**Kick-off: tracked firefighting water cannon robot**

Industrial and municipal fire brigades need a robot that carries a water cannon to places where a crew can't stand: tank farms, warehouses, tunnels. One operator drives and aims it by radio with a live picture. A fire engine feeds it through a hose. We plan 60 a year.

**Water**
- 40 L/s at 7 bar. The hose brings up to 10 bar at the robot and ends in a KYK65 snap coupling (GB 12514.3).
- Aim 25 degrees to each side, and from level to 70 degrees up. Pattern from solid jet to a fog of 100 degrees.
- With the barrel level on dry, level ground, the full jet must neither tip nor push the robot.
- If power fails, the crew can still point the barrel by hand.

**Driving**
- At least 1 m/s. Kerbs of 120 mm. Slopes of 10 degrees; a limit on low aiming there is acceptable.
- A pull of 1,900 N at a tow eye, for dragging charged hose.
- 2.5 hours per charge at an average of 700 W. The stations' chargers are 48 V.

**Size**
- At most 850 mm wide with the barrel ahead, for doorways. With the barrel level, at most 1,650 mm long and 1,250 mm high. At most 350 kg, for the tail lift.

**Surroundings**
- IP65, outdoors, close to radiant heat. It may stand in frost straight after use.
- One stop button must halt both the vehicle and the water.
- Batteries must come out without taking the cannon off.

**Cost and making**
This is a middle-priced product: cost matters, after reliability. We are a welding and machining shop. At this volume there is money for a few simple patterns and moulds, but none for press or die-casting tools, and hand finishing must stay short.

---

**What the jet does to a light vehicle**

I start with the recoil, because it sizes everything else. At 7 bar water leaves at √(2 × 700,000 / 1,000) = 37.4 m/s, so 40 L/s push back with 40 × 37.4 = 1,500 N, or 214 N per bar. I plan on 250 kg, which is 2,450 N. With the barrel's axis 716 mm above the floor, a level jet gives 1,500 × 0.716 = 1,070 N m about the rear end of the tracks' contact.

The tracks lie on the floor from x = 143 to 929 (x runs forward from the rear face). A centre of mass in the middle of that length gives only 2,450 × 0.393 = 960 N m, and the nose lifts. So weight must go forward. The two batteries weigh 19 kg and stand at x = 850, where they give 132 N m against 73 in the middle. I estimate the centre of mass at 0.46 m ahead of the rear contact, which gives 1,130 N m. That margin is thin.

The hose may bring 10 bar. Then the jet gives 2,140 × 0.716 = 1,530 N m. Ballast up to the full 350 kg, spread evenly, would give about 1,580, with nothing left of the mass limit. Nor can ballast shut off the water, so I put a pilot-operated main valve in the feed pipe and keep ballast for the case that it sticks. It holds the monitor to 7 bar, and it shuts in 3 s without current, so the stop button can use it for the water too.

**Getting water round two joints**

A flexible hose to a gimballed nozzle would be simple, but under pressure it is stiff and fights the aiming drives. I choose rigid pipe with two swivels: pan on the deck, then a loop to the right, then tilt. The pipe is 101.6 x 4 stainless, in which the water runs at 5.8 m/s. A 70 x 3 pipe would be lighter, but at 12.4 m/s each bend costs over four times the loss, and loop and barrel have four right angles of bend.

The jet's line crosses the tilt axis, so the recoil puts no torque on tilt. It passes 79 mm left of the pan axis, so pan must hold 1,500 × 0.079 = 118 N m. Centring it would push the loop from 305 to 384 mm off the middle, outside the side plates that should take the knocks. I accept the offset.

Both swivels use the same worm drive. A spur drive would need a brake to hold 118 N m; a single-start worm locks itself. The motor gives 0.255 × 51 × 0.75 × 54 × 0.35 = 184 N m, rated at 180, and turns the joint at 6.5 degrees/s. On a 10 degree slope I estimate a need of 171 N m for pan and 107 for tilt, still to be tested. A handwheel on each worm shaft serves for aiming without power. The worm housing is the one sand casting, in A356: one pattern makes 120 a year, since pan and tilt share it. It has draft of 1.5 degrees and stock on its machined faces.

At the nozzle a baffle leaves a gap of 4.2 mm, about 1,135 mm², which throws a cone of 120 degrees. A sliding sleeve gathers it into a jet, or draws back 30 mm and breaks it into fog. This asks an estimated 1,050 N of a 1,500 N actuator.

**Tracks that meet the kerb first**

Each side has a rear sprocket, four sprung twin road wheels, two top rollers and a raised idler. The bow is set back: at 120 mm height the track's lugs stand 40 mm ahead of it. The three rear arms trail. The idler leaves no room for that at the front arm, which leads and lies nearly level. The wheels rise 31 mm, the front one 29.

Each sprocket has a 1.2 kW gear motor inside the hull. The band's cord runs at a radius of 83 mm, so a pull of 1,900 N asks 950 × 0.083 = 79 N m per side. Geared 25:1, the motor would drive at 1.2 m/s, but its rated 75 N m would miss a long pull. I gear it 30:1, which gives 75 × 30 / 25 = 90 N m rated and 3,500 / 30 = 117 rpm, or 1.01 m/s. The driver's current limit keeps the peak at 160 N m. At peak, the band loads the sprocket with about 2,450 N. Two 6207 bearings in a housing of their own take that, so hardly any of it reaches the gearbox. The outboard one sees 2,450 × 79.5 / 35 = 5.6 kN. The sprocket is wear steel of 450 HB; wheels and drums are turned aluminium.

**A dry hull under a hot cover**

The hull is a welded tub of 3 mm S235, doubled by 6 mm frames where the running gear bolts on. Aluminium would save weight that I want against the recoil. The cover is a separate shell of 1.5 mm DC01. Sheet is laser-cut and folded, so a new panel needs no tool of its own; only the louvred lid is turret-punched. Large panels with free edges get their edge break on the router. Those welded all round are brushed by hand; that hand finishing remains. To keep it short, the cover's seams aren't ground flush: they stay as welded under the paint, ground only where a bead is sharp.

Water could get in at the feed pipe, so I weld it into the hull. Its only screwed port lies at the stern, away from the electrics; the main valve's bolted bonnet remains a weak spot, to be pressure-tested before the deck goes on. A leak probe has the main valve shut, and a floor drain lets water out. For frost, a drain pipe leads from the valve's outlet side to an automatic drain valve sunk in the belly. For heat, a solenoid valve on the riser feeds two spray nozzles of 16 L/min each.

Two 24 V, 38 Ah batteries in series, at a true 25.6 V each, hold 2 × 973 = 1,946 Wh; 700 W for 2.5 hours takes 1,750. I buy batteries, tracks, motors, worm sets, valves, welding elbows, radios and camera.

Three highly flexible 7 mm leads climb past the moving joints, to tilt motor, camera and sleeve actuator. Each is clamped on a swivel and has a free loop for each joint that it crosses, so no joint draws on another's slack. Every lead to cover or monitor parts at a plug on the deck.

**Building and servicing it**

The hull is welded complete with its feed pipe and coated. Then come arms, rollers and idlers, drives, tracks and outer frames; then the wet fittings, ballast, electrics and deck; then cover and batteries. The swivels are built on the bench and bolted on with riser, loop and barrel. For service, the monitor is panned fully right, and front lid, hatch and fuse tray come off. A battery of 197 x 175 passes the opening of 208 x 190.

**Check against the brief**

- Width 751 mm of 850, length 1,465 of 1,650 at the worst pan angle, height 1,104 of 1,250 with the barrel level: met.
- Mass: to be weighed. Adding up the pieces gives about 287 kg, well over the planned 250, and 320 with the ballast below, still inside 350.
- 40 L/s at 7 bar: to be tested. The valve (Kv 140) takes 1.1 bar, and the 56 mm bore of the KYK65 coupling, fitted as asked, runs at 16 m/s, so the engine must deliver well over 7 bar.
- Pan 30 degrees each way, for 25 asked: met. Tilt 0 to 80, for 70 asked: met on dry ground, but missed on wet ground and once the spray nozzles open, where the barrel's hold leaves only 45 to 80. That stays open: the brigades must say if it will do, or the robot needs an anchor. Fog angle: to be tested.
- Tipping: to be tested by weighing both ends. Without ballast, at 287 kg, the weight would give 1,300 N m, and a main valve stuck open at 10 bar would tip the robot. So two stacks of six steel plates are bolted into the bow, ahead of the batteries. Two posts through each stack keep it from shifting. With posts and bolts the plates weigh 33 kg, at x = 1,051, and bring the moment to 1,300 + 33 × 9.81 × 0.908 = 1,590 N m, against 1,530. That is thin too, so the weighing sets the final number of plates, and 350 − 320 = 30 kg are left. The plates pass the front hatch once the batteries are out. The posts are cut for six layers: fewer need spacer rings round the posts, under the washers. A seventh needs 35 mm bolts and holes that fit them, and would have to be shorter, to clear the batteries.
- Sliding: at 320 kg the tracks need a friction of 1,500 / 3,140 = 0.48. A main valve stuck open at 10 bar asks 0.68; if the tracks slip at that, the feed needs a second pressure limiter. To be tested on dry ground; on slippery ground the barrel must be raised. Since a sliding robot can crush someone, the controller holds the barrel at 45 degrees or more while water runs, until the operator confirms dry ground, and again once the spray nozzles open and wet it. At 45 degrees the jet pushes back with 1,060 N and down with as much, which asks 1,060 / (3,140 + 1,060) = 0.25; the angle needs a wet-ground test.
- Aiming by hand: each swivel has a handwheel, but its effort, with the motor's gearhead to turn too, is still to be measured. Without power the main valve is shut, so no water comes; whether the crew needs it then is to be asked. Against a full jet the wheels are hard to turn.
- Speed 1.01 m/s for 1 asked: not shown, as a low battery can cost that 1 per cent. To be measured; a shortfall needs faster motors. Kerb: the shape allows it; to be tested.
- Slope: at 320 kg driving asks 545 N, or 23 of the 90 N m rated per side, met. The controller frees the water only with the barrel raised 3 degrees per degree of slope.
- Pull of 1,900 N: to be tested. It asks 79 of the 90 N m rated. The other 11 are left for the tracks' own drag, still to be measured: 2 × 11 / 0.083 = 265 N, or 8 per cent of the weight. If the drag is higher, long pulls need stronger motors, and the right motor ends only 13 mm short of the track driver's tray. The pull also needs a friction of 1,900 / 3,140 = 0.61.
- 2.5 hours on 48 V: to be tested. New batteries hold only 11 per cent more than it takes, and must be emptied almost fully. With more than a tenth of their capacity gone they fall short, so larger ones or a date for exchange must be settled. Do the stations' 48 V chargers suit LiFePO4 and a 15 A socket? We have to ask.
- IP65 and heat: to be tested. Frost: to be tested; the operator must lower the barrel to empty it.
- Stop button: it cuts drive power, drops the brakes and shuts the main valve. Met, with 3 s for the water, unless the valve sticks: for that case a second shut-off is still to be chosen.
- Batteries out under the monitor: to be tested. The opening is large enough, but an upright battery has only about 3 mm under the barrel's elbow. If it catches, the riser must grow.
- Cost: not costed; parts and hours, hand finishing included, must be added up before release.

One more point isn't settled. The belly clears about 50 mm, so the robot must cross a charged hose with its tracks and never straddle it. The wheels can rise 31 of those 50 mm, so whether the hose stays off the belly on the way across is to be tested. If it touches, the hull must sit higher. The brigades haven't yet agreed to the ban on straddling.

All open tests come before release. Three go first:

1. Weigh the robot at both ends, and set the number of ballast plates.
2. Prove the barrel's hold on wet ground.
3. Measure the tracks' drag, and make a long pull.

design.py (build123d, millimetres) builds the pieces and their assembly, and ends with product, the parts list, where each made piece names the folder of its shop programs. Its other words: bodies: what moves as one, the first standing still; joins: how the copies of a body hold; joints: a tree, each at 0 in the pose drawn; stops: copies that meet at the end of a range; couples: gears, screws, belts and cables; rolls: how it runs on the floor; springs: their two ends; cables: drawn only; order: each copy with the way it comes from, and how far; show: about six seconds of the product at work; along: threaded on before the wire is fixed; yearly: how many are made in a year; spec: the ratings, loads, sizes and flows of such a product; drives: what moves each axis; tools: tool points with their payload. Part 1 of 5:

FILE: design.py
"""Tracked firefighting robot with a remotely aimed water monitor. +x is forward, x = 0 is the rear face of the cover."""
import math
from collections import defaultdict, namedtuple

from build123d import *


RIGHT, LEFT = -1, 1
SIDES = (RIGHT, LEFT)
UP, DOWN, FORWARD, BACK = (0, 0, 1), (0, 0, -1), (1, 0, 0), (-1, 0, 0)
PITCH = {3: 0.5, 4: 0.7, 5: 0.8, 6: 1, 8: 1.25, 10: 1.5, 12: 1.75}
CLEAR = {3: 3.4, 4: 4.5, 5: 5.5, 6: 6.6, 8: 9, 10: 11, 12: 13.5}
ACROSS_FLATS = {3: 5.5, 4: 7, 5: 8, 6: 10, 8: 13, 10: 16, 12: 18, 16: 24, 22: 30}
SEAT_20, SEAT_35, SEAT_90 = 20.01, 35.01, 90.01  # k5 seats of ball bearings
SLIP_20 = 19.98  # g6: the inner rings of a wheel stand still, and slide on
BORE_47, BORE_72, BORE_115 = 46.98, 71.98, 114.97  # N7 bores of ball bearings
SLIP_72 = 72.02  # H7: an outer ring that stands still slides in
G_QUARTER, G_QUARTER_PITCH = 13.16, 1.337  # ISO 228 G1/4
G_HOSE, G_HOSE_PITCH = 75.18, 2.309  # ISO 228 G2 1/2

# Cover: inner faces of the sheet, as (x, z)
SKIN, SKIN_BEND = 1.5, 2
EDGE_BREAK = 0.3  # on cut edges that a hand meets: panels with free edges get it on the router, those welded all round are brushed
LENGTH, HALF_WIDTH, HOOD_HALF, FLANK_HALF, CHEEK_DROP = 1200, 364, 165, 207, 35
HOOD = [(0, 294), (56, 357), (415, 481), (1030, 481), (LENGTH, 329)]
FENDER = [(0, 199), (485, 432), (1102, 363), (LENGTH, 279)]
SKIRT_HEM = [(LENGTH, 225), (1168, 225), (1168, 257), (1086, 328), (486, 391), (38, 182), (30, 68), (0, 68)]
REAR_WINDOW = [(306, 92, 6), (306, 177, 6), (152, 177, 6), (115, 237, 6)]  # one half, as (y, z, radius)
REAR_PANEL = [(330, 70, 3), (330, 192, 3), (160, 192, 3), (125, 258, 3)]
REAR_STUDS = [(s * y, z) for s in SIDES for y, z in ((318, 90), (318, 175), (95, 248))]
RECESS = 4
REAR_LAMPS, CHARGE_SOCKET, CHARGE_PITCH = [(-260, 135), (260, 135)], (-173, 123), 20
SIDE_RANGERS, FRONT_RANGERS, REAR_RANGERS = [(214, 284), (842, 375)], [(-246, 245), (246, 245)], [(-240, 80), (240, 80)]
RANGER_HOLE = 12.3
PANEL_HALF, PANEL_FROM, PANEL_TO, PANEL_SHEET, PANEL_CORNER, PANEL_HEEL = 126, 42, 992, 2, 12, 6
LOUVRE_L, LOUVRE_W, LOUVRE_H = 78, 16, 5
LOUVRES = [(122 + 28 * k, s * 76) for k in range(8) for s in SIDES]  # along the slope, across
LID_RIM, LID_GAP = 12, 0.5  # the one black panel is parted in three, so that two parts are lids over the hull's hatches
SLOPE_SCREWS = [(u, s * (PANEL_HALF - LID_RIM / 2)) for u in (70, 350) for s in SIDES]
TOP_SCREWS = [(x, s * (PANEL_HALF - LID_RIM / 2)) for x in (665, 975) for s in SIDES]
TOP_STUDS = [(x, s * 110) for x in (435, 620) for s in SIDES]
VISOR_X, VISOR_TOP, VISOR_HALF = 1167, 447, 155
LIGHT_W, LIGHT_H, LIGHT_Z, LIGHT_STUD = 274, 62, 402, 145
STOP_BUTTON, KEY_SWITCH, SWITCH_STEM = (280, 0), (120, 0), 18  # up the left cheek of the rear slope, toward the hose crew
BRACKETS, BRACKET_W, BRACKET_T, BRACKET_PITCH = [(230, 124), (620, 115), (860, 115)], 40, 5, 20  # (x, drop)

# Hull
LIGHT_SHEET, WALL, PLATE, THICK_PLATE, GASKET, HULL_HALF = 2, 3, 6, 12, 2, 200
GASKET_SHEET, FOAM = 2.5, 3  # rubber is squeezed by a fifth; closed-cell EPDM foam by a third, down to steel spacer rings
SEAL_T = {5: 1, 8: 1, 10: 1.5, G_QUARTER: 2}  # bonded sealing washers
INSIDE = HULL_HALF - WALL
STERN_X, BELLY_Z, RIM_Z = 34, 50, 438
TUB = [(STERN_X, 268), (STERN_X, BELLY_Z), (962, BELLY_Z), (1151, 250), (995, 440)]  # the bow is set back, so that the tracks meet a kerb first
RIM = [(STERN_X + WALL, 268), (430, RIM_Z), (992.6, RIM_Z)]
RIM_T, RIM_BEND, RIM_OPEN, DECK_SCREW_Y = 8, 8, 170, 184
FLOOR_Z, DECK_Z = BELLY_Z + WALL, RIM_Z + GASKET + PLATE
HATCH_X, SLOPE_HATCH, HATCH_L, HATCH_W, HATCH_RIM = 850, 270, 208, 190, 17  # over batteries and fuses, and over the controller
MONITOR_SOCKETS = {"pan": (512, -103), "tilt": (512, -75), "valve": (512, -47), "camera": (540, -103), "sleeve": (540, -75)}  # in the deck
REAR_SOCKETS = {name: (110, 38 * k - 102) for k, name in enumerate(("rear lamps", "charging", "rear rangers", "key", "stop"))}  # on its slope, under the louvre lid
FRONT_SOCKETS = {"light bar": (700, -85), "front rangers": (700, 85)}  # under the front lid
ANTENNA_SOCKETS = {"data antenna": (700, 146), "video antenna": (800, 146)}  # their whips stand above the roof, left of the monitor
PLUG_D, PLUG_HOLE, PLUG_TOP, SOCKET_TAIL, ANGLED_H, ANGLED_REACH = 18, 21, 65, 12, 21, 32
INLET, TOW_EYE = (95, 134), (-45, 128)  # as (y, z)
TOW_BOSS, TOW_SPIGOT = 24, 20  # the boss brings the whole eye out of the rear panel, so that a shackle goes in
FEED_D, FEED_WALL, FEED_ELBOW, FEED_BEND, FEED_RISE, FEED_Z = 70, 3, 80, 140, 45, 285
FEED_START, FEED_TOP, SENSOR_X, PORT_H = 31, 423, 125, 22  # the only screwed port in the hull lies at the stern, away from the electrics
MAIN_VALVE_L, BONNET_Z, BONNET_D, BONNET_T, BONNET_CIRCLE = 190, 62, 150, 10, 130
DRAIN_PORT, DRAIN_STUB, DRAIN_D, DRAIN_WALL = 38, 65, 18, 2  # under the outlet side of the main valve, the lowest point behind its seat
CUP_D, CUP_BORE, CUP_DEPTH, CUP_RIM_D, CUP_RIM_T = 36, 30, 22, 44, 2  # the drain valve lies sunk in the belly
BREATHER, DRAIN, LEAK_PROBE = (128, -60), (90, 0), (440, 145)  # in the bow, in the floor and on it
BALLAST_L, BALLAST_W, BALLAST_LAYERS = 188, 156, 6  # small enough for the front hatch
BALLAST = [(171, s * 82) for s in SIDES]  # two stacks on the bow's lower slope, ahead of the batteries: along it, and across
BALLAST_FEET = [(-55, 0), (55, 0)]
BALLAST_POSTS = [(x + dx, y) for x, y in BALLAST for dx, _ in BALLAST_FEET]

# Running gear: wheel centres as (x, z); widths are measured from the middle of the robot
TRACK_Y, TRACK_W, BAND, LUG_H, LINKS, HORN_H = 290, 150, 14, 10, 60, 14
BIG_R, ROAD_R, ROLLER_R, WHEEL_HALF, WAIST_HALF = 76, 50, 40, 48, 24
SPROCKET, IDLER, PEAK, CARRIER = (143, 100), (1029, 227), (506, 321), (770, 291.8)
ROAD_WHEELS = [(x, 74) for x in (335, 515, 695, 929)]
ARM_REACH, ARM_T, ARM_DROOP, STUB_D, SPRING_Y = 85, 12, 6, 22, 223
# Three arms trail: a kerb square to the track's ramp has a lever of 102 on them. The idler leaves the front arm no room to trail, so it leads
#   nearly level: the kerb has a lever of 44, and lifts it from 700 N
Arm = namedtuple("Arm", "name way drop swing rebound")  # rebound: the angle from its pivot to its rebound pin
TRAILING, LEADING = Arm("Swing arm", -1, 61, 19, 0), Arm("Front arm", 1, 16, 19.5, 50)
ARMS = [TRAILING, TRAILING, TRAILING, LEADING]
PIVOTS = [(x - arm.way * ARM_REACH, z + arm.drop) for (x, z), arm in zip(ROAD_WHEELS, ARMS)]
REBOUND_AT, REBOUND_D, REBOUND_L, TAIL_W = 40, 12, 31, 16  # a tail on each arm meets a pin of the track frame
# Friction damper: two disc springs press the bushes' flanges between two washers with 1.7 kN, some 75 N at the wheel
FRICTION_D, FRICTION_T, BUSH_FLANGE, BOSS_L, DISC_T, DISC_FITTED = 40, 2, 3, 54, 1.5, 2.15
BOSS_FROM = FRICTION_T + BUSH_FLANGE
DISCS_FROM = 2 * BOSS_FROM + BOSS_L
SEAT_Z, RAIL_Z, GUIDE_L = 98, 200, 40
SPRING_D, SPRING_WIRE, SPRING_COILS, SPRING_FREE = 32, 4.5, 11, 122  # 18 N/mm, 365 N at ride height
TENSION_POST, POST, YOKE_BACK, YOKE_T, WASHER_T = (IDLER[0] - 220, IDLER[1]), 25, 85, 5, 5
# The idler's spring (27 N/mm, 540 N) takes up the slack of the suspension; under the drive's pull it goes solid on a sleeve
TENSION_D, TENSION_WIRE, TENSION_COILS, TENSION_FITTED, TENSION_FREE = 26, 4, 9, 58, 78
RECOIL, TAKE_UP, RUN_BACK, SLEEVE_FLANGE, NUT_12 = 4, 16, 26, 4, 10.8
KEEPER_T, KEEPER_PITCH, AXLE_HEAD = 8, 54, 25  # the idler's axle has a head at its inner end, which runs behind a slotted keeper
FRAME_POST = (260, 147)  # carries the rear end of the outer frame
POSTS = [*PIVOTS, PEAK, CARRIER, TENSION_POST, FRAME_POST]
FRAME_Y, OUTER_Y, OUTER_T = HULL_HALF + PLATE, 361, 8
SPAN = OUTER_Y - FRAME_Y
PLATE_LIFT, PLATE_INSET = 12, 5  # the side plate stands 4 outboard of the track, which rises behind it with the wheels
PLATE_SCREWS = [(132, 153), (171, 62), (570, 70), (900, 73), (1034, 209), (900, 272), (488, 310)]
SPROCKET_TEETH, SPROCKET_T, DRUM_CIRCLE, MOTOR_PITCH = 13, 15, 102, 74
TOOTH_W, TOOTH_ROOT, TOOTH_CORNER = 22, 4, 3
INBOARD_BEARING, OUTBOARD_BEARING, DRIVE_BEARING_W = 202, 237, 17  # the two 6207 of a sprocket's shaft

# Electrics on the trays: (x, y, length, width, height)
BOSS_H, TRAY_T, PILLAR_H = 14, 4, 90
TRAY_Z = FLOOR_Z + BOSS_H + TRAY_T
CONTROL_TRAY, DRIVER_TRAY, POWER_TRAY = ((168, 398), (-140, 38)), ((429, 645), (-160, -18)), ((647, 741), (-160, 160))  # each passes a hatch end on
PILLARS = [(178, 0), (388, 0), (215, -129), (351, -129)]  # they hold the control tray over the track motors, under the rear hatch
FUSE_TRAY_L, FUSE_TRAY_W, HOLD_DOWNS = 120, 170, [(HATCH_X + s * 50, 0) for s in SIDES]  # it clamps the batteries down, under the front hatch
BATTERY_Y, BATTERY_L, BATTERY_W, BATTERY_H, BATTERY_PLAY = 97.5, 197, 175, 180, 3  # 973 Wh in 6.2 L
BATTERY_SOCKET, BATTERY_PLUG_H, POLE_PITCH = (-79, -52), 30, 18
DRIVER = {"Track driver": (537, -82, 180, 120, 60)}
UNITS = {"Converter 24 V": (694, -105, 64, 70, 45), "Converter 12 V": (694, -32, 64, 56, 24), "Contactor": (694, 38, 50, 50, 62),
         "Precharge resistor": (694, 75, 32, 20, 15), "CAN hub": (694, 105, 64, 34, 30), "Inclinometer": (694, 134, 40, 20, 15)}
FUSES = {"Fuse holder": (HATCH_X, -55, 60, 34, 30), "Sensor fuses": (HATCH_X, 55, 60, 34, 24)}
BOARD_AT, BOARD_L, BOARD_W, BOARD_T, BOARD_LIFT = (283, -38), 140, 100, 1.6, 6
BOARD_HOLES = [(x, y) for x in (-65, 0, 65) for y in (-45, 45)]
BOARD_SOCKETS = {"leak": (-54, LEFT), "pan": (-40, LEFT), "supply": (-16, LEFT), "tilt": (20, LEFT), "main valve": (32.5, LEFT), "sleeve": (48, LEFT),  # place along it, and edge
                 "track driver": (-52, RIGHT), "hub": (-34, RIGHT), "radio": (-15, RIGHT), "stop": (10, RIGHT),
                 "contactor": (21, RIGHT), "valve": (32, RIGHT), "rear lamps": (43, RIGHT), "light bar": (54, RIGHT)}
BOX_L, BOX_W, BOX_H, COMB_T = 150, 150, 42, 6
LEAD_WAY, FIRST_LANE, LEAD_Z = {LEFT: 9, RIGHT: 6}, {LEFT: 124, RIGHT: 93}, 12  # the width that a lead takes on each edge, and where the leads turn beside the tray
RADIOS = {"Data radio": (0, -32, 100, 52, 24), "Video transmitter": (0, 32, 100, 52, 24)}

# Monitor
PAN_X, PAN_Z, TILT_X, TILT_Y, TILT_Z = 640, 652, 792, -88, 716
ELEVATION, TILT_LEAN = 44, 18
PAN_RANGE, ELEVATION_RANGE, STROKE = 30, (0, 80), 30
PIPE_D, PIPE_WALL, PIPE_BEND, SOCKET = 101.6, 4, 102, 3  # ISO 1127 tube, and welding elbows of 1 D
FOOT_Z, FOOT_D, FOOT_T, FOOT_CIRCLE, VALVE_Z = 488, 180, 20, 145, 548
FLANGE_D, FLANGE_T, NECK_TOP, HEAD_T, FLANGE_CIRCLE = 144, 12, 14, 24, 128
WELD_STOCK = 1  # in the flanges' bores and on their sealing faces, cut away after welding
PEG_D, PEG_L, PEG_ANGLE = 12, 20, 150  # stands on the loop's foot, between two bolts
# One swivel, along its axis from the plane of the worm
DRUM_D, DRUM_HALF, DRUM_BORE, DRAFT, INLET_FACE, OUTLET_FACE = 168, 30, 143, 1.5, -50, 51
CAST_STOCK, LID_FACE, LID_CIRCLE, LID_ANGLES = 2.5, 174, 155, (0, 66, 132, -132, -66)
LOW_BEARING, CLIP_GROOVE = -28.1, (-13.1, -9.95)  # the spindle's circlip stands on this 61818 through the thrust ring
MODULE, WHEEL_TEETH, WHEEL_FACE, WORM_D, WORM_HALF, WORM_ROOT_GAP, BACKLASH = 2.5, 54, 20, 40, 24, 1.8, 0.15
LEAD, WORM_OFFSET = math.pi * MODULE, (MODULE * WHEEL_TEETH + WORM_D) / 2
THROAT, WHEEL_D = 2.2, 142  # the wheel's teeth rise toward its faces, round the worm, and are topped
STOP_CIRCLE, STOP_ANGLE, STOP_PIN, STOP_GROOVE, STOP_DEPTH, OVERRUN = 124, 30, 8, 8.4, 6, 1  # end stops, a degree past each range
CASE_FACE, TUBE_END, WORM_SEAT, CASE_CIRCLE = -83, 58, 47, 64
CASE, CASE_WALL, CASE_PLATE, CASE_L, CASE_TIES, CAN_L, CAN_TIES, GEARHEAD_CIRCLE = 100, 4, 8, 97, 82, 114, 80, 45
HANDWHEEL_R, HANDWHEEL_ROD, HANDWHEEL_Y, SPOKES, SPOKE_D = 48, 10, 107, 3, 8  # set out to leave 25 for fingers (ISO 13854)
# Cable clips, on a flat of the outlet lid's rim: the tilt motor's lead is clamped on the pan swivel, those to camera and actuator on the tilt swivel
CLIP_ANGLE, CLIP_FLAT, CLIP_SKEW = -90, 82.5, {"pan": 30, "tilt": 45}
MONITOR_LEAD, CLIP_W, CLIP_TAB, CLIP_EYE, CLIP_REACH = 7, 12, 1, 10, 14
RISER_L = PAN_Z + INLET_FACE - HEAD_T - FOOT_Z - FOOT_T + 2 * SOCKET
LOOP_Z = TILT_Z + math.sqrt((2 * PIPE_BEND) ** 2 - (TILT_X - PAN_X) ** 2)
LOOP_FOOT = PAN_Z + OUTLET_FACE + NECK_TOP
LOOP_Y = TILT_Y + INLET_FACE - NECK_TOP
BARREL_Y = TILT_Y + OUTLET_FACE + NECK_TOP + PIPE_BEND
NOZZLE_AT, GAUGE_AT = 242, 202  # along the barrel from the tilt axis
LOOP_UPRIGHT, LOOP_CROSS, BARREL_L = LOOP_Z - PIPE_BEND - LOOP_FOOT, -LOOP_Y - PIPE_BEND, NOZZLE_AT + SOCKET - PIPE_BEND
# Nozzle, along its axis from the back of the collar
NOZZLE_THREAD, PAD_AT, PAD_R, PAD_W, PAD_PITCH = 104, 114, 57, 25, 40
CAMERA_ANGLE, CAMERA_R = 35, 128  # set in a little, to pass the tilt motor at full elevation
CAMERA_D, CLAMP_W, CAMERA_AHEAD, ACTUATOR_ANGLE, ACTUATOR_R, ROD_EYE_AT, GUIDE_AT = 58, 24.5, 6, -95, 97, 220, 146
FOG_TEETH, FOG_CIRCLE, FOG_FLOOR, FOG_SLOT, FOG_RAMP, NOZZLE_TIP = 18, 124, 318, 10, 32, 327
BODY_TIP, SLEEVE_SEALS, BAFFLE_FROM, BAFFLE_TO = 308, (291, 299), 301, 319
MOUTH_D, MOUTH_FROM, MOUTH_R = 88.7, BODY_TIP - 2.5, 8  # the bore is rounded into its cone, so that the water fills the gap at the baffle


# ---------------------------------------------------------------- sketch and feature helpers
def polar(d, angles):
    return [(d / 2 * math.cos(math.radians(a)), d / 2 * math.sin(math.radians(a))) for a in angles]


def circle_of(d, count, first=0):
    return polar(d, [first + 360 * k / count for k in range(count)])


def square_of(pitch, centre=(0, 0)):
    return [(centre[0] + a * pitch / 2, centre[1] + b * pitch / 2) for a in SIDES for b in SIDES]


def both_halves(half):
    return [*half, *[(-p[0], *p[1:]) for p in reversed(half)]]


def outline(points, bevel=False, rounds=()):
    """A polygon; a third number rounds (or bevels) that corner. The corners in rounds are rounded in either case."""
    if sum(a[0] * b[1] - a[1] * b[0] for a, b in zip(points, [*points[1:], points[0]])) < 0:
        points = points[::-1]
    with BuildSketch() as sketch:
        Polygon(*[p[:2] for p in points], align=None)
        for x, y, size in (p for p in points if len(p) == 3):
            corner = sketch.vertices().sort_by_distance((x, y, 0))[0]
            (chamfer if bevel else fillet)(corner, size)
        for x, y, radius in rounds:
            fillet(sketch.vertices().sort_by_distance((x, y, 0))[0], radius)
    return sketch.sketch


def turn(profile, on=Plane.XZ, rounds=()):
    """Revolves (diameter, height, chamfer) corners about the plane's upright axis."""
    corners, arcs = [[(p[0] / 2, *p[1:]) for p in points] for points in (profile, rounds)]
    revolve(on * outline(corners, bevel=True, rounds=arcs), Axis(on.origin, on.y_dir))


def ring(outer, inner, start, end, edge=0):
    broken = (edge,) if edge else ()
    inside = broken if inner else ()
    turn([(inner, start, *inside), (outer, start, *broken), (outer, end, *broken), (inner, end, *inside)])


def block(xs, ys, zs, radius=0, mode=Mode.ADD):
    corner = (radius,) if radius else ()
    corners = [(xs[i], ys[k], *corner) for i, k in ((0, 0), (1, 0), (1, 1), (0, 1))]
    extrude(Plane.XY.offset(zs[0]) * outline(corners), zs[1] - zs[0], mode=mode)


def discs(d, spots):
    with BuildSketch() as sketch:
        with Locations(*spots):
            Circle(d / 2)
    return sketch.sketch


def window(length, width, spots, radius=4):
    with BuildSketch() as sketch:
        with Locations(*spots):
            RectangleRounded(length, width, radius)
    return sketch.sketch


def bars(width, *chains):
    """Round-ended bars along chains of points."""
    with BuildSketch() as sketch:
        for chain in chains:
            for a, b in zip(chain, chain[1:]):
                with Locations(((a[0] + b[0]) / 2, (a[1] + b[1]) / 2)):
                    SlotCenterToCenter(math.dist(a, b), width, rotation=math.degrees(math.atan2(b[1] - a[1], b[0] - a[0])))
    return sketch.sketch


def hexagon(flats, start, end, mode=Mode.ADD):
    extrude(Plane.XY.offset(start) * outline(circle_of(flats / math.cos(math.pi / 6), 6)), end - start, mode=mode)


def pierce(sketch, on=Plane.XY, reach=20):
    extrude(on * sketch, reach, both=True, mode=Mode.SUBTRACT)


def shifted(line, by):
    """The open line moved to its left."""
    normals = [Vector(a[1] - b[1], b[0] - a[0]).normalized() for a, b in zip(line, line[1:])]
    mitres = [(m + n) / (1 + m.dot(n)) for m, n in zip([normals[0], *normals], [*normals, normals[-1]])]
    return [(p[0] + by * m.X, p[1] + by * m.Y) for p, m in zip(line, mitres)]


def toward(a, b, distance):
    return tuple(u + (v - u) * distance / math.dist(a, b) for u, v in zip(a, b))


def height_at(a, b, x):
    return a[1] + (b[1] - a[1]) * (x - a[0]) / (b[0] - a[0])


def folded(line, thickness, radius):
    """The section of a bent sheet that lies to the left of a line."""
    near, far = list(line), shifted(line, thickness)
    for k in range(1, len(line) - 1):
        a, b, c = line[k - 1:k + 2]
        left = (b[0] - a[0]) * (c[1] - b[1]) > (b[1] - a[1]) * (c[0] - b[0])
        near[k], far[k] = (*near[k], radius + thickness * left), (*far[k], radius + thickness * (not left))
    return outline(near + far[::-1])


def outer_rim(sheet, outward=UP):
    """The cut edges of a sheet's outer skin, followed through its bends; small holes are left out."""
    faces, rim = sheet.faces(), []
    skin = [max((f for f in faces if f.normal_at().dot(Vector(outward)) > 0.1), key=lambda f: f.area)]
    for face in skin:
        for edge in (e for e in face.edges() if not e.is_closed or e.radius > 15):
            beyond = next(f for f in faces if f != face and edge in f.edges())
            if face.normal_at(edge @ 0.5).dot(beyond.normal_at(edge @ 0.5)) < 0.9:
                rim.append(edge)
            elif beyond not in skin:
                skin.append(beyond)
    return rim


def facet(line, k, lift=0):
    """The plane of one stretch of a side profile: x along it, y across the robot."""
    (x0, z0), (x1, z1) = line[k:k + 2]
    return Plane((x0, 0, z0), x_dir=(x1 - x0, 0, z1 - z0), z_dir=(z0 - z1, 0, x1 - x0)).offset(lift)


Drilling = namedtuple("Drilling", "at along d depth tap tap_depth pitch sink", defaults=(0, 0, 0, 0))


def plain(on, spots, d, depth, sink=0):
    return [Drilling(on.from_local_coords(p), -on.z_dir, d, depth, sink=sink) for p in spots]


def tapped(on, spots, size, depth, through=False, pitch=0):
    pitch = pitch or PITCH[size]
    depth += 2 * pitch * through
    return [Drilling(on.from_local_coords(p), -on.z_dir, round(size - pitch, 1), depth + 2.5 * pitch, size, depth, pitch) for p in spots]


def drill(holes):
    """Cuts drilled holes with their points; threads are plain, at the major diameter."""
    tools = []
    for hole in holes:
        r, wide = hole.d / 2, (hole.tap or hole.d) / 2
        mouth = [(hole.sink / 2, 0), (wide, hole.sink / 2 - wide)] if hole.sink else [(wide, 0)]
        thread = [(wide, hole.tap_depth), (r, hole.tap_depth)] if hole.tap else []
        section = [(0, 0), *mouth, *thread, (r, hole.depth), (0, hole.depth + r * math.tan(math.radians(31)))]
        tool = Solid.revolve((Plane.XZ * outline(section)).face(), 360, Axis.Z)
        tools.append(Plane(hole.at, z_dir=hole.along) * tool)
    add(tools, mode=Mode.SUBTRACT)


def top(z):
    return Plane.XY.offset(z)


def underside(z):
    return Plane((0, 0, z), x_dir=FORWARD, z_dir=DOWN)


def radial(angle, r, z):
    """The plane that touches a round piece: x along its axis, z outward."""
    x, y = polar(2, [angle])[0]
    return Plane((r * x, r * y, z), x_dir=UP, z_dir=(x, y, 0))


Keyseat = namedtuple("Keyseat", "r z width height length depth grip", defaults=[0.02])  # DIN 6885 A in a P9 seat, on the +x side of a shaft


def keyseat(key):
    half = (key.length - key.width) / 2
    pierce(bars(key.width - key.grip, [(-half, 0), (half, 0)]), radial(0, key.r, key.z), key.depth)


def keyway_top(key):
    return key.r + key.height - key.depth + 0.3


def keyway(key, start, end):
    block((0, keyway_top(key)), (-key.width / 2, key.width / 2), (start, end), mode=Mode.SUBTRACT)


def thread(male, d, pitch, start, end):
    return {"male": male, "d": d, "pitch": pitch, "from": [0, 0, start], "to": [0, 0, end]}


def threads_of(holes):
    return [{"male": False, "d": h.tap, "pitch": h.pitch, "from": list(h.at), "to": list(h.at + h.along * h.tap_depth)} for h in holes if h.tap]


# ---------------------------------------------------------------- cover
SHOULDER = shifted([(0, 0), *HOOD, (LENGTH, 0)], -CHEEK_DROP)
SHOULDER[0] = (CHEEK_DROP, height_at(*FENDER[:2], CHEEK_DROP))
SHOULDER[-1] = (LENGTH - CHEEK_DROP, height_at(*FENDER[2:], LENGTH - CHEEK_DROP))
SEAT_HOLE = 172
CONTROL_FACE = Plane(facet(HOOD, 1).from_local_coords((0, (HOOD_HALF + FLANK_HALF) / 2, -CHEEK_DROP / 2)), x_dir=facet(HOOD, 1).x_dir,
                     z_dir=facet(HOOD, 1).z_dir * (FLANK_HALF - HOOD_HALF) + Vector(0, CHEEK_DROP, 0))
VISOR_FOOT = shifted(HOOD, SKIN)[3:]
CHARGE_SCREWS, SLOPE_L = square_of(CHARGE_PITCH, CHARGE_SOCKET), math.dist(*HOOD[1:3])
LOUVRE_LID_HOLES, FRONT_LID_HOLES = [plain(top(PANEL_SHEET), spots, CLEAR[3], PANEL_SHEET + 1, sink=6.8) for spots in (SLOPE_SCREWS, TOP_SCREWS)]


def make_hood():
    with BuildPart() as hood:
        extrude(Plane.XZ * folded(HOOD, SKIN, SKIN_BEND), HOOD_HALF, both=True)
        clear = 2 * (PANEL_HALF - LID_RIM)  # the ways to the hatches and the plugs
        start, end = TOP_SCREWS[0][0], HATCH_X + HATCH_L / 2 + HATCH_RIM + 3
        pierce(window(SLOPE_L - PANEL_FROM - 3 * LID_RIM, clear, [((PANEL_FROM + SLOPE_L) / 2, 0)]) + discs(4.2, SLOPE_SCREWS), facet(HOOD, 1), 4)
        pierce(window(end - start, clear, [((start + end) / 2, 0)]) + discs(4.2, TOP_SCREWS) + discs(5.5, TOP_STUDS), top(HOOD[2][1]), 4)
        pierce(discs(SEAT_HOLE, [(PAN_X, 0)]) + discs(PLUG_HOLE, [*MONITOR_SOCKETS.values(), *ANTENNA_SOCKETS.values()]), top(HOOD[2][1]), 4)
        pierce(window(116, 2 * VISOR_HALF - 7, [(119, 0)], 2), facet(HOOD, 3), 4)  # room for the light bar
        chamfer(outer_rim(hood), EDGE_BREAK)
    return hood.part


def cheek(side):
    """The bevel between hood and flank: six facets, folded from one strip."""
    crest, width = [FENDER[0], *HOOD, FENDER[-1]], math.hypot(FLANK_HALF - HOOD_HALF, CHEEK_DROP)
    folds = []
    for (x0, z0), (x1, z1) in zip(crest, SHOULDER):
        a, b = Vector(x0, side * HOOD_HALF, z0), Vector(x1, side * FLANK_HALF, z1)
        root_gap = (b - a) * (0.15 / width)
        folds.append((a + root_gap, b - root_gap))
    normals = [(c - a).cross(b - a).normalized() * side for (a, b), (c, _) in zip(folds, folds[1:])]
    starts, ends, land = [folds[0]], [], SKIN - EDGE_BREAK

    def outer(p, q, normal):
        """A line across the outer skin, from one broken edge to the other."""
        inset = (q - p) * (EDGE_BREAK / width)
        return p + normal * SKIN + inset, q + normal * SKIN - inset

    with BuildPart() as strip:
        for (a, b), m, n in zip(folds[1:], normals, normals[1:]):
            centre = (m + n) * (-SKIN_BEND / (1 + m.dot(n)))
            ends.append([p + centre + m * SKIN_BEND for p in (a, b)])
            starts.append([p + centre + n * SKIN_BEND for p in (a, b)])
            p, q = ends[-1]
            revolve(Face(Wire.make_polygon([p, q, q + m * land, *outer(q, p, m), p + m * land])), Axis(a + centre, m.cross(n)), m.get_angle(n))
        for (a, b), (c, d), n in zip(starts, [*ends, folds[-1]], normals):
            inner = Face(Wire.make_polygon([a, b, d, c]))
            extrude(inner, land, dir=n)
            loft([Pos(n * land) * inner, Face(Wire.make_polygon([*outer(a, b, n), *outer(d, c, n)]))], ruled=True)
        if side == LEFT:
            pierce(discs(22.3, [STOP_BUTTON, KEY_SWITCH]), CONTROL_FACE, 4)  # IEC 60947 22 mm
    return strip.part


def make_right_cheek():
    return cheek(RIGHT)


def make_left_cheek():
    return cheek(LEFT)


def flank_blank():
    with BuildPart() as blank:
        extrude(outline([*shifted(SHOULDER, EDGE_BREAK), FENDER[2], FENDER[1]]), SKIN)
    return blank.part


def make_flank():
    with BuildPart() as flank:
        add(flank_blank())
        chamfer(outer_rim(flank) + outer_rim(flank, DOWN), EDGE_BREAK)
    return flank.part


def fender(side):
    inner, tip = FLANK_HALF + SKIN, HOOD_HALF + 2.2
    with BuildPart() as wing:
        extrude(Plane.XZ.offset(-HALF_WIDTH) * folded(FENDER, SKIN, SKIN_BEND), HALF_WIDTH - inner)
        for k, way in ((0, 1), (2, -1)):  # each end reaches in to the cheek
            on = facet(FENDER, k)
            end = math.dist(*FENDER[k:k + 2]) * (way < 0)
            run = (inner - tip) * CHEEK_DROP / (FLANK_HALF - HOOD_HALF) / on.x_dir.X
            extrude(on * outline([(end, tip), (end + way * run, inner), (end, inner)]), SKIN)
        chamfer(outer_rim(wing), EDGE_BREAK)
        if side == RIGHT:
            mirror(about=Plane.XZ, mode=Mode.REPLACE)
    return wing.part


def make_right_fender():
    return fender(RIGHT)


def make_left_fender():
    return fender(LEFT)


def skirt_blank():
    """It laps half over the edges of rear face, fender and front face, so that the roots of its seams are shut."""
    with BuildPart() as blank:
        extrude(outline([*shifted([SKIRT_HEM[-1], *FENDER, SKIRT_HEM[0]], SKIN / 2), *SKIRT_HEM[1:-1]]), SKIN)
        pierce(discs(RANGER_HOLE, SIDE_RANGERS))
    return blank.part


def make_skirt():
    with BuildPart() as skirt:
        add(skirt_blank())
        chamfer(outer_rim(skirt) + outer_rim(skirt, DOWN), EDGE_BREAK)
    return skirt.part


def make_rear_face():
    with BuildPart() as face:
        extrude(outline(both_halves([(HALF_WIDTH, SKIRT_HEM[-1][1]), (HALF_WIDTH, FENDER[0][1]), (HOOD_HALF, FENDER[0][1]), (HOOD_HALF, HOOD[0][1])])), SKIN)
        pierce(outline(both_halves(REAR_WINDOW)) + discs(RANGER_HOLE, REAR_RANGERS) + discs(4, REAR_STUDS))
    return face.part


def make_front_face():
    with BuildPart() as face:
        extrude(outline(both_halves([(HALF_WIDTH, SKIRT_HEM[0][1]), (HALF_WIDTH, FENDER[-1][1]), (HOOD_HALF, FENDER[-1][1]), (HOOD_HALF, HOOD[-1][1])])), SKIN)
        pierce(discs(RANGER_HOLE, FRONT_RANGERS))
    return face.part


def make_window_frame():
    with BuildPart() as frame:
        extrude(outline(both_halves(REAR_PANEL)), RECESS)
        pierce(outline(both_halves(REAR_WINDOW)) + discs(RANGER_HOLE, REAR_RANGERS) + discs(5, REAR_STUDS))
    return frame.part


def make_rear_panel():
    with BuildPart() as panel:
        extrude(outline(both_halves(REAR_PANEL)), SKIN)
        pierce(discs(RANGER_HOLE, REAR_RANGERS) + discs(5, REAR_STUDS) + discs(16.3, [*REAR_LAMPS, CHARGE_SOCKET]))
        pierce(discs(85, [INLET]) + discs(34, [TOW_EYE]) + discs(CLEAR[3], CHARGE_SCREWS))
    return panel.part


def louvre_lid_blank():
    with BuildPart() as blank:
        extrude(outline([(SLOPE_L - LID_GAP, -PANEL_HALF), *[(PANEL_FROM, s * PANEL_HALF, PANEL_HEEL) for s in SIDES], (SLOPE_L - LID_GAP, PANEL_HALF)]), PANEL_SHEET)
    return blank.part


def make_louvre_lid():
    with BuildPart() as wedge:  # the shape that the louvre tool raises; it opens to the rear
        extrude(Plane.XZ * outline([(-LOUVRE_W / 2, 0), (LOUVRE_W / 2, 0), (-LOUVRE_W / 2, LOUVRE_H)]), LOUVRE_L, both=True)
        extrude(Plane.YZ * outline(both_halves([(LOUVRE_L / 2 + 1, -1), (LOUVRE_L / 2 - LOUVRE_H - 1, LOUVRE_H + 1)])), LOUVRE_W, both=True, mode=Mode.INTERSECT)
    with BuildPart() as louvre:
        add(wedge.part)
        chamfer(louvre.faces().sort_by(Axis.X)[0].edges().sort_by(Axis.Z)[1:], EDGE_BREAK)
    with BuildPart() as lid:
        add(louvre_lid_blank())
        chamfer(outer_rim(lid), EDGE_BREAK)
        add([Pos(u, v, PANEL_SHEET) * louvre.part for u, v in LOUVRES])
        add([Pos(u, v, 0) * wedge.part for u, v in LOUVRES], mode=Mode.SUBTRACT)
        drill(LOUVRE_LID_HOLES)
    return lid.part


def make_top_panel():
    with BuildPart() as panel:
        block((HOOD[2][0] + LID_GAP, PAN_X), (-PANEL_HALF, PANEL_HALF), (0, PANEL_SHEET))
        pierce(discs(4, TOP_STUDS) + discs(SEAT_HOLE, [(PAN_X, 0)]) + discs(PLUG_HOLE, MONITOR_SOCKETS.values()))
    return panel.part


def make_front_lid():
    with BuildPart() as lid:
        extrude(outline([(PAN_X + LID_GAP, -PANEL_HALF), *[(PANEL_TO, s * PANEL_HALF, PANEL_CORNER) for s in SIDES], (PAN_X + LID_GAP, PANEL_HALF)]), PANEL_SHEET)
        pierce(discs(SEAT_HOLE, [(PAN_X, 0)]))
        drill(FRONT_LID_HOLES)
    return lid.part


def make_visor():
    (x0, z0), (x1, z1) = VISOR_FOOT
    low, knee = height_at(*VISOR_FOOT, VISOR_X), VISOR_TOP - SKIN - SKIN_BEND - 1
    rear = height_at((z0, x0), (z1, x1), knee)
    with BuildPart() as visor:
        extrude(Plane.YZ.offset(rear) * folded(both_halves([(VISOR_HALF, low + 2), (VISOR_HALF, VISOR_TOP)]), SKIN, SKIN_BEND), VISOR_X - rear)
        pierce(outline([(rear, knee), (VISOR_X, low), (rear, low)]), Plane.XZ, 2 * VISOR_HALF)
        chamfer(outer_rim(visor), EDGE_BREAK)
    return visor.part


def make_light_frame():
    with BuildPart() as frame:
        extrude(outline(both_halves([(VISOR_HALF, height_at(*VISOR_FOOT, VISOR_X)), (VISOR_HALF, VISOR_TOP, SKIN + SKIN_BEND)])), SKIN)
        pierce(window(LIGHT_W + 1, LIGHT_H + 1, [(0, LIGHT_Z)]) + discs(4, [(s * LIGHT_STUD, LIGHT_Z) for s in SIDES]))
    return frame.part


def fender_height(x):
    return height_at(*(FENDER[:2] if x < FENDER[1][0] else FENDER[1:3]), x)


BRACKET_FEET = [(x, fender_height(x) - drop) for x, drop in BRACKETS]
BRACKET_SCREWS = [(x, z + s * BRACKET_PITCH / 2) for x, z in BRACKET_FEET for s in SIDES]


def bracket(x, drop):
    """Hangs from the seam of flank and fender, and is screwed to the track frame"""
    half, foot = BRACKET_W / 2, -BRACKET_PITCH / 2 - 9
    fall = fender_height(x + half) - fender_height(x)
    with BuildPart() as strap:
        extrude(outline([(-half, foot, 6), (half, foot, 6), (half, drop + fall), (-half, drop - fall)]), BRACKET_T)
        pierce(discs(7, [(0, s * BRACKET_PITCH / 2) for s in SIDES]))
    return strap.part


def make_rear_bracket():
    return bracket(*BRACKETS[0])


def make_cover_bracket():
    return bracket(*BRACKETS[1])


CONDUIT, CONDUIT_WALL, CONDUIT_L = 12, 1, 90
CONDUITS = [(0, 22), (0, 116), (1, 400), (1, 500), (2, 14)]  # the stretch of the fender, and the place along it


def make_conduit():
    """Guards a ranger's lead in the corner of fender and skirt; its ends are tumbled smooth"""
    with BuildPart() as conduit:
        with BuildSketch():
            RectangleRounded(CONDUIT, CONDUIT, 2 * CONDUIT_WALL)
            RectangleRounded(CONDUIT - 2 * CONDUIT_WALL, CONDUIT - 2 * CONDUIT_WALL, CONDUIT_WALL, mode=Mode.SUBTRACT)
        extrude(amount=CONDUIT_L)
    return conduit.part


def make_ranger_bezel():
    with BuildPart() as bezel:
        ring(23, RANGER_HOLE, 0, 4)
    return bezel.part


# ---------------------------------------------------------------- hull
RIM_SPOTS = [[(u, s * DECK_SCREW_Y) for u in (110, 245, 380) for s in SIDES] + [(20, y) for y in (-120, 0, 120)],
             [(u, s * DECK_SCREW_Y) for u in (45, 210, 375, 535) for s in SIDES] + [(548, y) for y in (-60, 60)]]
RIM_HOLES = [h for k in (0, 1) for h in tapped(facet(RIM, k), RIM_SPOTS[k], 8, RIM_T, through=True)]
HATCHES = [Location(facet(RIM, 0, GASKET + PLATE)) * Pos(SLOPE_HATCH, 0), Pos(HATCH_X, 0, DECK_Z)]
HATCH_SPOTS = [(i * (HATCH_L + HATCH_RIM) / 2, k * (HATCH_W + HATCH_RIM) / 2) for i in (-1, 0, 1) for k in (-1, 0, 1) if i or k]
HATCH_HOLES = [h for place in HATCHES for h in tapped(Plane(place), HATCH_SPOTS, 5, PLATE, through=True)]
DECK_HOLES = HATCH_HOLES + [hole for face, sockets in ((top(DECK_Z), MONITOR_SOCKETS | FRONT_SOCKETS | ANTENNA_SOCKETS), (facet(RIM, 0, GASKET + PLATE), REAR_SOCKETS))
                            for hole in tapped(face, sockets.values(), 16, PLATE, through=True, pitch=1.5)]
MOTOR_SPOTS = square_of(MOTOR_PITCH, SPROCKET)
KEEPER_SPOTS = [(IDLER[0], IDLER[1] + s * KEEPER_PITCH / 2) for s in SIDES]
TOW_HOLES = tapped(top(TOW_BOSS), [(0, 0)], 12, 24)
FEED_FLANGE_HOLES = tapped(top(THICK_PLATE), circle_of(FOOT_CIRCLE, 6), 12, THICK_PLATE, through=True)
SEAT_HOLES = plain(top(FOOT_Z - DECK_Z), circle_of(FOOT_CIRCLE, 6), CLEAR[12], FOOT_Z - DECK_Z + 1)


def make_hull_tub():
    with BuildPart() as tub:
        extrude(Plane.XZ * folded(TUB, WALL, 4), INSIDE, both=True)
        pierce(discs(FEED_D + 1, [INLET]) + discs(TOW_SPIGOT + 0.3, [TOW_EYE]), Plane.YZ.offset(STERN_X), 5)
        pierce(discs(12.3, [BREATHER]), facet(TUB, 3), 5)
        pierce(discs(22.3, [DRAIN]) + discs(CUP_D + 0.3, [FEED_DRAIN]), top(BELLY_Z), 5)
    return tub.part


def make_hull_side():
    with BuildPart() as side:
        extrude(outline([TUB[0], *[(*p, 4 + WALL) for p in TUB[1:4]], (TUB[4][0] + 1.6, RIM_Z), (*RIM[1], RIM_BEND + RIM_T), RIM[0]]), WALL)
        pierce(discs(89, [SPROCKET]))  # wider than the track frame's bore: a seal weld in the step shuts the joint between the two plates
        pierce(discs(CLEAR[8], MOTOR_SPOTS + KEEPER_SPOTS) + discs(CLEAR[10], POSTS))
    return side.part


def rim_opening():
    """The opening runs across the bend; its ends are square to the sheet."""
    a, b = facet(RIM, 0), facet(RIM, 1)
    corners = [a.from_local_coords((32, 0, -12)), a.from_local_coords((32, 0, 120)), b.from_local_coords((536, 0, 120)), b.from_local_coords((536, 0, -200))]
    pierce(outline([(p.X, p.Z) for p in corners]), Plane.XZ, RIM_OPEN)


def make_deck_rim():
    with BuildPart() as rim:
        extrude(Plane.XZ * folded(RIM[::-1], RIM_T, RIM_BEND), INSIDE, both=True)
        rim_opening()
        drill(RIM_HOLES)
    return rim.part


def make_deck_gasket():
    with BuildPart() as gasket:
        extrude(Plane.XZ * folded([toward(*RIM[:2], 8), RIM[1], toward(RIM[2], RIM[1], 3)], FOAM, RIM_BEND + RIM_T), INSIDE, both=True)
        rim_opening()
        for k in (0, 1):
            pierce(discs(14, RIM_SPOTS[k]), facet(RIM, k), 10)
    return gasket.part


def make_deck():
    line = shifted(RIM, GASKET)
    with BuildPart() as deck:
        extrude(Plane.XZ * folded([toward(*line[:2], 8), line[1], toward(line[2], line[1], 3)], PLATE, RIM_BEND + RIM_T + GASKET), INSIDE, both=True)
        for k in (0, 1):
            pierce(discs(10, RIM_SPOTS[k]), facet(RIM, k), 10)
        pierce(discs(95, [(PAN_X, 0)]) + Pos(PAN_X, 0) * discs(14, circle_of(FOOT_CIRCLE, 6)), top(DECK_Z), 10)
        for place in HATCHES:
            pierce(window(HATCH_L, HATCH_W, [(0, 0)]), Plane(place), 10)
        drill(DECK_HOLES)
    return deck.part


def make_hatch():
    with BuildPart() as hatch:
        extrude(window(HATCH_L + 2 * HATCH_RIM, HATCH_W + 2 * HATCH_RIM, [(0, 0)], 8), LIGHT_SHEET)
        pierce(discs(CLEAR[5], HATCH_SPOTS))
    return hatch.part


def make_hatch_gasket():
    with BuildPart() as gasket:
        extrude(window(HATCH_L + 2 * HATCH_RIM, HATCH_W + 2 * HATCH_RIM, [(0, 0)], 8), FOAM)
        pierce(discs(10, HATCH_SPOTS) + window(HATCH_L, HATCH_W, [(0, 0)]))
    return gasket.part


def make_tow_plate():
    with BuildPart() as plate:  # leads the pull into floor and rim
        block((-25, 25), (FLOOR_Z + 5 - TOW_EYE[1], TUB[0][1] - 14 - TOW_EYE[1]), (0, THICK_PLATE), 6)
        pierce(discs(TOW_SPIGOT + 0.3, [(0, 0)]))
    return plate.part


def make_tow_boss():
    with BuildPart() as boss:
        turn([(0, -WALL - THICK_PLATE), (TOW_SPIGOT, -WALL - THICK_PLATE, 2), (TOW_SPIGOT, 0), (32, 0), (32, TOW_BOSS, 0.5), (0, TOW_BOSS)])
        drill(TOW_HOLES)
    return boss.part


BALLAST_POST_L = BALLAST_LAYERS * THICK_PLATE - 1  # a little shorter than the stack, so that its bolt clamps the plates
BALLAST_HOLES = tapped(top(BALLAST_POST_L), [(0, 0)], 12, 24)


def make_ballast_post():
    with BuildPart() as post:
        turn([(0, 0), (POST, 0, 4), (POST, BALLAST_POST_L, 1), (0, BALLAST_POST_L)])  # its weld lies in the bevel at its foot, clear of the plates
        drill(BALLAST_HOLES)
    return post.part


def make_ballast_plate():
    with BuildPart() as plate:  # one post locates it, and the other stands in a slot, which takes up the error of their pitch
        extrude(window(BALLAST_L, BALLAST_W, [(0, 0)], 8), THICK_PLATE)
        (x0, y0), (x1, y1) = BALLAST_FEET
        pierce(discs(POST + 0.5, [(x0, y0)]) + bars(POST + 0.5, [(x1 - 2, y1), (x1 + 2, y1)]))
    return plate.part


def make_floor_boss():
    with BuildPart() as boss:
        ring(18, 6, 0, BOSS_H, 0.5)
    return boss.part


FEED_SETBACK = FEED_ELBOW * math.tan(math.radians(FEED_RISE / 2))
FEED_KNEE = FEED_START + FEED_SETBACK
FEED_CREST = FEED_KNEE + (FEED_Z - INLET[1]) / math.tan(math.radians(FEED_RISE))
FEED_CORNERS = [(FEED_KNEE, *INLET), (FEED_CREST, INLET[0], FEED_Z), (PAN_X, 0, FEED_Z)]
FEED_ROUTE = [toward(*FEED_CORNERS[:2], FEED_SETBACK), FEED_CORNERS[1], toward(FEED_CORNERS[2], FEED_CORNERS[1], FEED_ELBOW + MAIN_VALVE_L)]
FEED_STUB = FEED_TOP - FEED_Z - FEED_ELBOW
FEED_DRAIN, DRAIN_FOOT = toward(FEED_ROUTE[2], FEED_CORNERS[2], MAIN_VALVE_L / 2 + DRAIN_PORT)[:2], BELLY_Z - CUP_RIM_T + CUP_DEPTH + PORT_H
DRAIN_L = FEED_Z - DRAIN_STUB - DRAIN_FOOT
SENSOR_PORT = Plane((SENSOR_X, INLET[0] - FEED_D / 2, INLET[1] + (SENSOR_X - FEED_KNEE) * math.tan(math.radians(FEED_RISE))), x_dir=FORWARD, z_dir=(0, -1, 0))
FEED_HOLES = plain(SENSOR_PORT, [(0, 0)], 14, 8)


def make_feed_pipe():
    """From the inlet's elbow over the left drive to the main valve"""
    with BuildPart() as pipe:
        with BuildLine():
            FilletPolyline(*FEED_ROUTE, radius=FEED_BEND)
        with BuildSketch(Plane(FEED_ROUTE[0], x_dir=(0, 1, 0), z_dir=Vector(FEED_ROUTE[1]) - Vector(FEED_ROUTE[0]))):
            Circle(FEED_D / 2)
            Circle(FEED_D / 2 - FEED_WALL, mode=Mode.SUBTRACT)
        sweep()
        drill(FEED_HOLES)
    return pipe.part


def make_feed_stub():
    with BuildPart() as stub:
        ring(FEED_D, FEED_D - 2 * FEED_WALL, 0, FEED_STUB)
    return stub.part

def make_inlet_socket():
    with BuildPart() as socket:  # G2 1/2 inside
        turn([(FEED_D + 0.3, 0), (88, 0, 0.5), (88, 25, 0.5), (76, 25, 0.5), (76, 22), (G_HOSE, 22), (G_HOSE, 7), (76, 7), (76, SOCKET), (FEED_D + 0.3, SOCKET)])
    return socket.part


def make_coupling_gasket():
    with BuildPart() as gasket:
        ring(84, 75.5, 0, 1)
    return gasket.part


def make_feed_spigot():
    with BuildPart() as spigot:
        turn([(FEED_D + 0.3, 0), (93.9, 0, 1), (93.9, 73), (89.3, 73), (89.3, 77), (93.9, 77), (93.9, 83, 1.5), (84, 83), (64, 12), (64, SOCKET), (FEED_D + 0.3, SOCKET)])
    return spigot.part


def make_feed_flange():
    with BuildPart() as flange:
        ring(FOOT_D, 94.3, 0, THICK_PLATE)
        drill(FEED_FLANGE_HOLES)
    return flange.part


def make_flange_gasket():
    with BuildPart() as gasket:
        ring(FOOT_D, 110, 0, FOAM)
        pierce(discs(24, circle_of(FOOT_CIRCLE, 6)))
    return gasket.part


def make_monitor_seat():
    with BuildPart() as seat:
        ring(SEAT_HOLE - 3, 120, 0, FOOT_Z - DECK_Z, 1)
        drill(SEAT_HOLES)
    return seat.part


BOSS_HOLES = tapped(top(PORT_H), [(0, 0)], G_QUARTER, 13, pitch=G_QUARTER_PITCH) + plain(top(PORT_H), [(0, 0)], 8, 27)


def make_pipe_boss():
    with BuildPart() as boss:  # G1/4 inside
        turn([(0, -3), (13.8, -3, 0.3), (13.8, 0), (22, 0), (22, PORT_H, 0.5), (0, PORT_H)])
        drill(BOSS_HOLES)
    return boss.part


def make_drain_pipe():
    """Empties riser and loop through the floor once the main valve has shut, so that frost can't burst them"""
    with BuildPart() as pipe:
        ring(DRAIN_D, DRAIN_D - 2 * DRAIN_WALL, 0, DRAIN_L)
    return pipe.part


def drain_cup_blank():
    mouth = PORT_H + CUP_DEPTH
    with BuildPart() as blank:
        turn([(0, -SOCKET), (13.8, -SOCKET, 0.3), (13.8, 0), (28, 0), (28, 14), (CUP_D, 18),
              (CUP_D, mouth - CUP_RIM_T), (CUP_RIM_D, mouth - CUP_RIM_T), (CUP_RIM_D, mouth, 1), (0, mouth)])
    return blank.part


def make_drain_cup():
    with BuildPart() as cup:  # G1/4 inside, with room for a socket spanner
        add(drain_cup_blank())
        extrude(top(PORT_H) * discs(CUP_BORE, [(0, 0)]), CUP_DEPTH, mode=Mode.SUBTRACT)
        drill(BOSS_HOLES)
    return cup.part


# ---------------------------------------------------------------- running gear
TRACK_WHEELS = [(SPROCKET, BIG_R), (ROAD_WHEELS[-1], ROAD_R), (IDLER, BIG_R), (PEAK, ROLLER_R)]
IDLER_SLOT = [(IDLER[0] - RUN_BACK, IDLER[1]), (IDLER[0] + TAKE_UP, IDLER[1])]
KEYHOLE = (IDLER_SLOT[0][0] - AXLE_HEAD, IDLER[1])  # the head passes the keeper here, behind the end of its travel
KEEPER_HOLES = tapped(top(KEEPER_T), KEEPER_SPOTS, 8, KEEPER_T, through=True)
REBOUND_PINS = [(x + dx, z + dz) for (x, z), (dx, dz) in zip(PIVOTS, polar(2 * REBOUND_AT, [arm.rebound for arm in ARMS]))]
FRAME_HOLES = tapped(top(PLATE), BRACKET_SCREWS, 5, PLATE, through=True)
POST_HOLES = tapped(underside(-PLATE), [(0, 0)], 10, 24) + tapped(top(SPAN), [(0, 0)], 8, 18)  # each post stands in a socket of the track frame
PIN_TOMMY_HOLE, AXLE_TOMMY_HOLE = plain(radial(0, 10, SPAN - 32), [(0, 0)], 6, 21), plain(radial(0, POST / 2, 30), [(0, 0)], 6, POST + 1)  # to hold it against its bolt
RAIL_MIDDLE = (ROAD_WHEELS[0][0] + ROAD_WHEELS[-1][0]) / 2
MOTOR_KEY, SPROCKET_KEY = Keyseat(12.5, 173, 8, 7, 36, 4), Keyseat(17.5, 300, 10, 8, 45, 5)
SHAFT_HOLES = tapped(top(329), [(0, 0)], 12, 24)
HOUSING_HOLES = plain(underside(FRAME_Y), square_of(MOTOR_PITCH), CLEAR[8], 11)
HOUSING_GROOVE = (92, 85, 1.9)
DISC_HOLES = tapped(top(SPROCKET_T), circle_of(DRUM_CIRCLE, 8), 6, SPROCKET_T, through=True)
DRUM_HOLES = plain(top(WAIST_HALF + 4), circle_of(DRUM_CIRCLE, 4), CLEAR[6], 22)
GUIDE_HOLES = tapped(top(GUIDE_L), [(0, 0)], 5, 13)
NIPPLE_PLANE = radial(180, 16, BOSS_FROM + BOSS_L / 2)
NIPPLE_HOLE = tapped(NIPPLE_PLANE, [(0, 0)], 6, 4.5, through=True)
TENSION_HOLES = POST_HOLES + plain(radial(0, POST / 2, TRACK_Y - FRAME_Y), [(0, 0)], 12.5, 26)


def track_runs():
    """The direction, in radians, in which each straight run faces outward."""
    runs = []
    for (a, ra), (b, rb) in zip(TRACK_WHEELS, [*TRACK_WHEELS[1:], TRACK_WHEELS[0]]):
        runs.append(math.atan2(b[1] - a[1], b[0] - a[0]) - math.acos((ra - rb) / math.dist(a, b)))
    return runs


def track_edges(grow):
    """Arcs and straights round the wheels, grown outward, starting on top of the sprocket."""
    runs, edges = track_runs(), []

    def on_wheel(k, angle):
        (x, z), r = TRACK_WHEELS[k % len(runs)]
        return Vector(x + (r + grow) * math.cos(angle), z + (r + grow) * math.sin(angle))

    for k, leave in enumerate(runs):
        wrap = (leave - runs[k - 1]) % math.tau
        edges.append(Edge.make_three_point_arc(on_wheel(k, leave - wrap), on_wheel(k, leave - wrap / 2), on_wheel(k, leave)))
        edges.append(Edge.make_line(on_wheel(k, leave), on_wheel(k + 1, leave)))
    return edges


def track_stations(count, first):
    """Places at even steps on the cord line: x along the track, y inward."""
    cord = Wire(track_edges(BAND / 2))
    shares = [(k + first) / count for k in range(count)]
    return [Plane(cord.position_at(s), x_dir=cord.tangent_at(s), z_dir=UP) for s in shares]


def make_track():
    with BuildPart() as lugs:
        for start in (6, 3 - TRACK_W / 2):
            extrude(top(start) * outline(both_halves([(13, 3 - BAND / 2), (7, -BAND / 2 - LUG_H)])), TRACK_W / 2 - 9)
    with BuildPart() as horns:
        for start in (10, 2 - WAIST_HALF):
            extrude(top(start) * outline(both_halves([(9, BAND / 2 - 3), (4, BAND / 2 + HORN_H)])), WAIST_HALF - 12)
    with BuildPart() as tooth_window:
        Box(27, BAND + 2 * LUG_H + 6, SPROCKET_T + 3)
    with BuildPart() as track:
        extrude(Face(Wire(track_edges(BAND)), [Wire(track_edges(0))]), TRACK_W / 2, both=True)
        add([at * lugs.part for at in track_stations(LINKS // 2, 0.25)] + [at * horns.part for at in track_stations(LINKS, 0.5)])
        add([at * tooth_window.part for at in track_stations(LINKS, 0)], mode=Mode.SUBTRACT)
    return track.part


def side_plate_blank():
    with BuildPart() as blank:
        extrude(Pos(0, PLATE_LIFT) * Face(Wire(track_edges(-PLATE_INSET))), LIGHT_SHEET, dir=UP)
        pierce(discs(CLEAR[8], PLATE_SCREWS))
    return blank.part


def make_side_plate():
    with BuildPart() as plate:
        add(side_plate_blank())
        chamfer(outer_rim(plate) + outer_rim(plate, DOWN), EDGE_BREAK)
    return plate.part


def make_track_frame():
    """Doubles the hull side under the drive, the pivots and the spring rail"""
    rail = [(ROAD_WHEELS[0][0] - 15, RAIL_Z + 3), (ROAD_WHEELS[-1][0] + 15, RAIL_Z + 3)]
    with BuildPart() as frame:
        sketch = bars(30, [SPROCKET, FRAME_POST, PIVOTS[0], REBOUND_PINS[2], PIVOTS[3], REBOUND_PINS[3], rail[1]], [*rail, IDLER_SLOT[0]],
                      [PIVOTS[2], TENSION_POST, CARRIER, BRACKET_FEET[1], PEAK, rail[0], FRAME_POST, BRACKET_FEET[0]], [TENSION_POST, BRACKET_FEET[2]])
        sketch += bars(KEEPER_PITCH + 24, IDLER_SLOT) + discs(52, POSTS) + discs(44, BRACKET_FEET + rail) + window(124, 110, [(SPROCKET[0], BELLY_Z + 55)], 12)
        extrude(sketch, PLATE)
        pierce(discs(82.4, [SPROCKET]) + discs(CLEAR[8], MOTOR_SPOTS + KEEPER_SPOTS) + bars(AXLE_HEAD + 2, IDLER_SLOT) + discs(REBOUND_D + 0.3, REBOUND_PINS))
        pierce(discs(20.2, [*PIVOTS, FRAME_POST]) + discs(POST + 0.3, [PEAK, CARRIER]) + window(POST + 0.5, POST + 0.5, [TENSION_POST], 0.5))
        drill(FRAME_HOLES)
    return frame.part


def make_idler_keeper():
    """Guides the inner end of the idler's axle, and takes its side thrust both ways into the hull"""
    with BuildPart() as keeper:
        block((KEYHOLE[0] - 23, IDLER_SLOT[1][0] + 20), [IDLER[1] + s * (KEEPER_PITCH / 2 + 11) for s in SIDES], (0, KEEPER_T), 24)
        pierce(bars(14.3, [KEYHOLE, IDLER_SLOT[1]]) + discs(AXLE_HEAD + 1, [KEYHOLE]))
        drill(KEEPER_HOLES)
    return keeper.part


def make_frame_post():
    with BuildPart() as post:
        ring(20, 0, -PLATE, SPAN, 1)
        drill(POST_HOLES + PIN_TOMMY_HOLE)
    return post.part


def outer_frame_holes(side):
    face = top(OUTER_T) if side == RIGHT else underside(0)
    return plain(face, [(x, -side * z) for x, z in POSTS], CLEAR[8], OUTER_T + 1, sink=18) + tapped(face, [(x, -side * z) for x, z in PLATE_SCREWS], 8, OUTER_T, through=True)
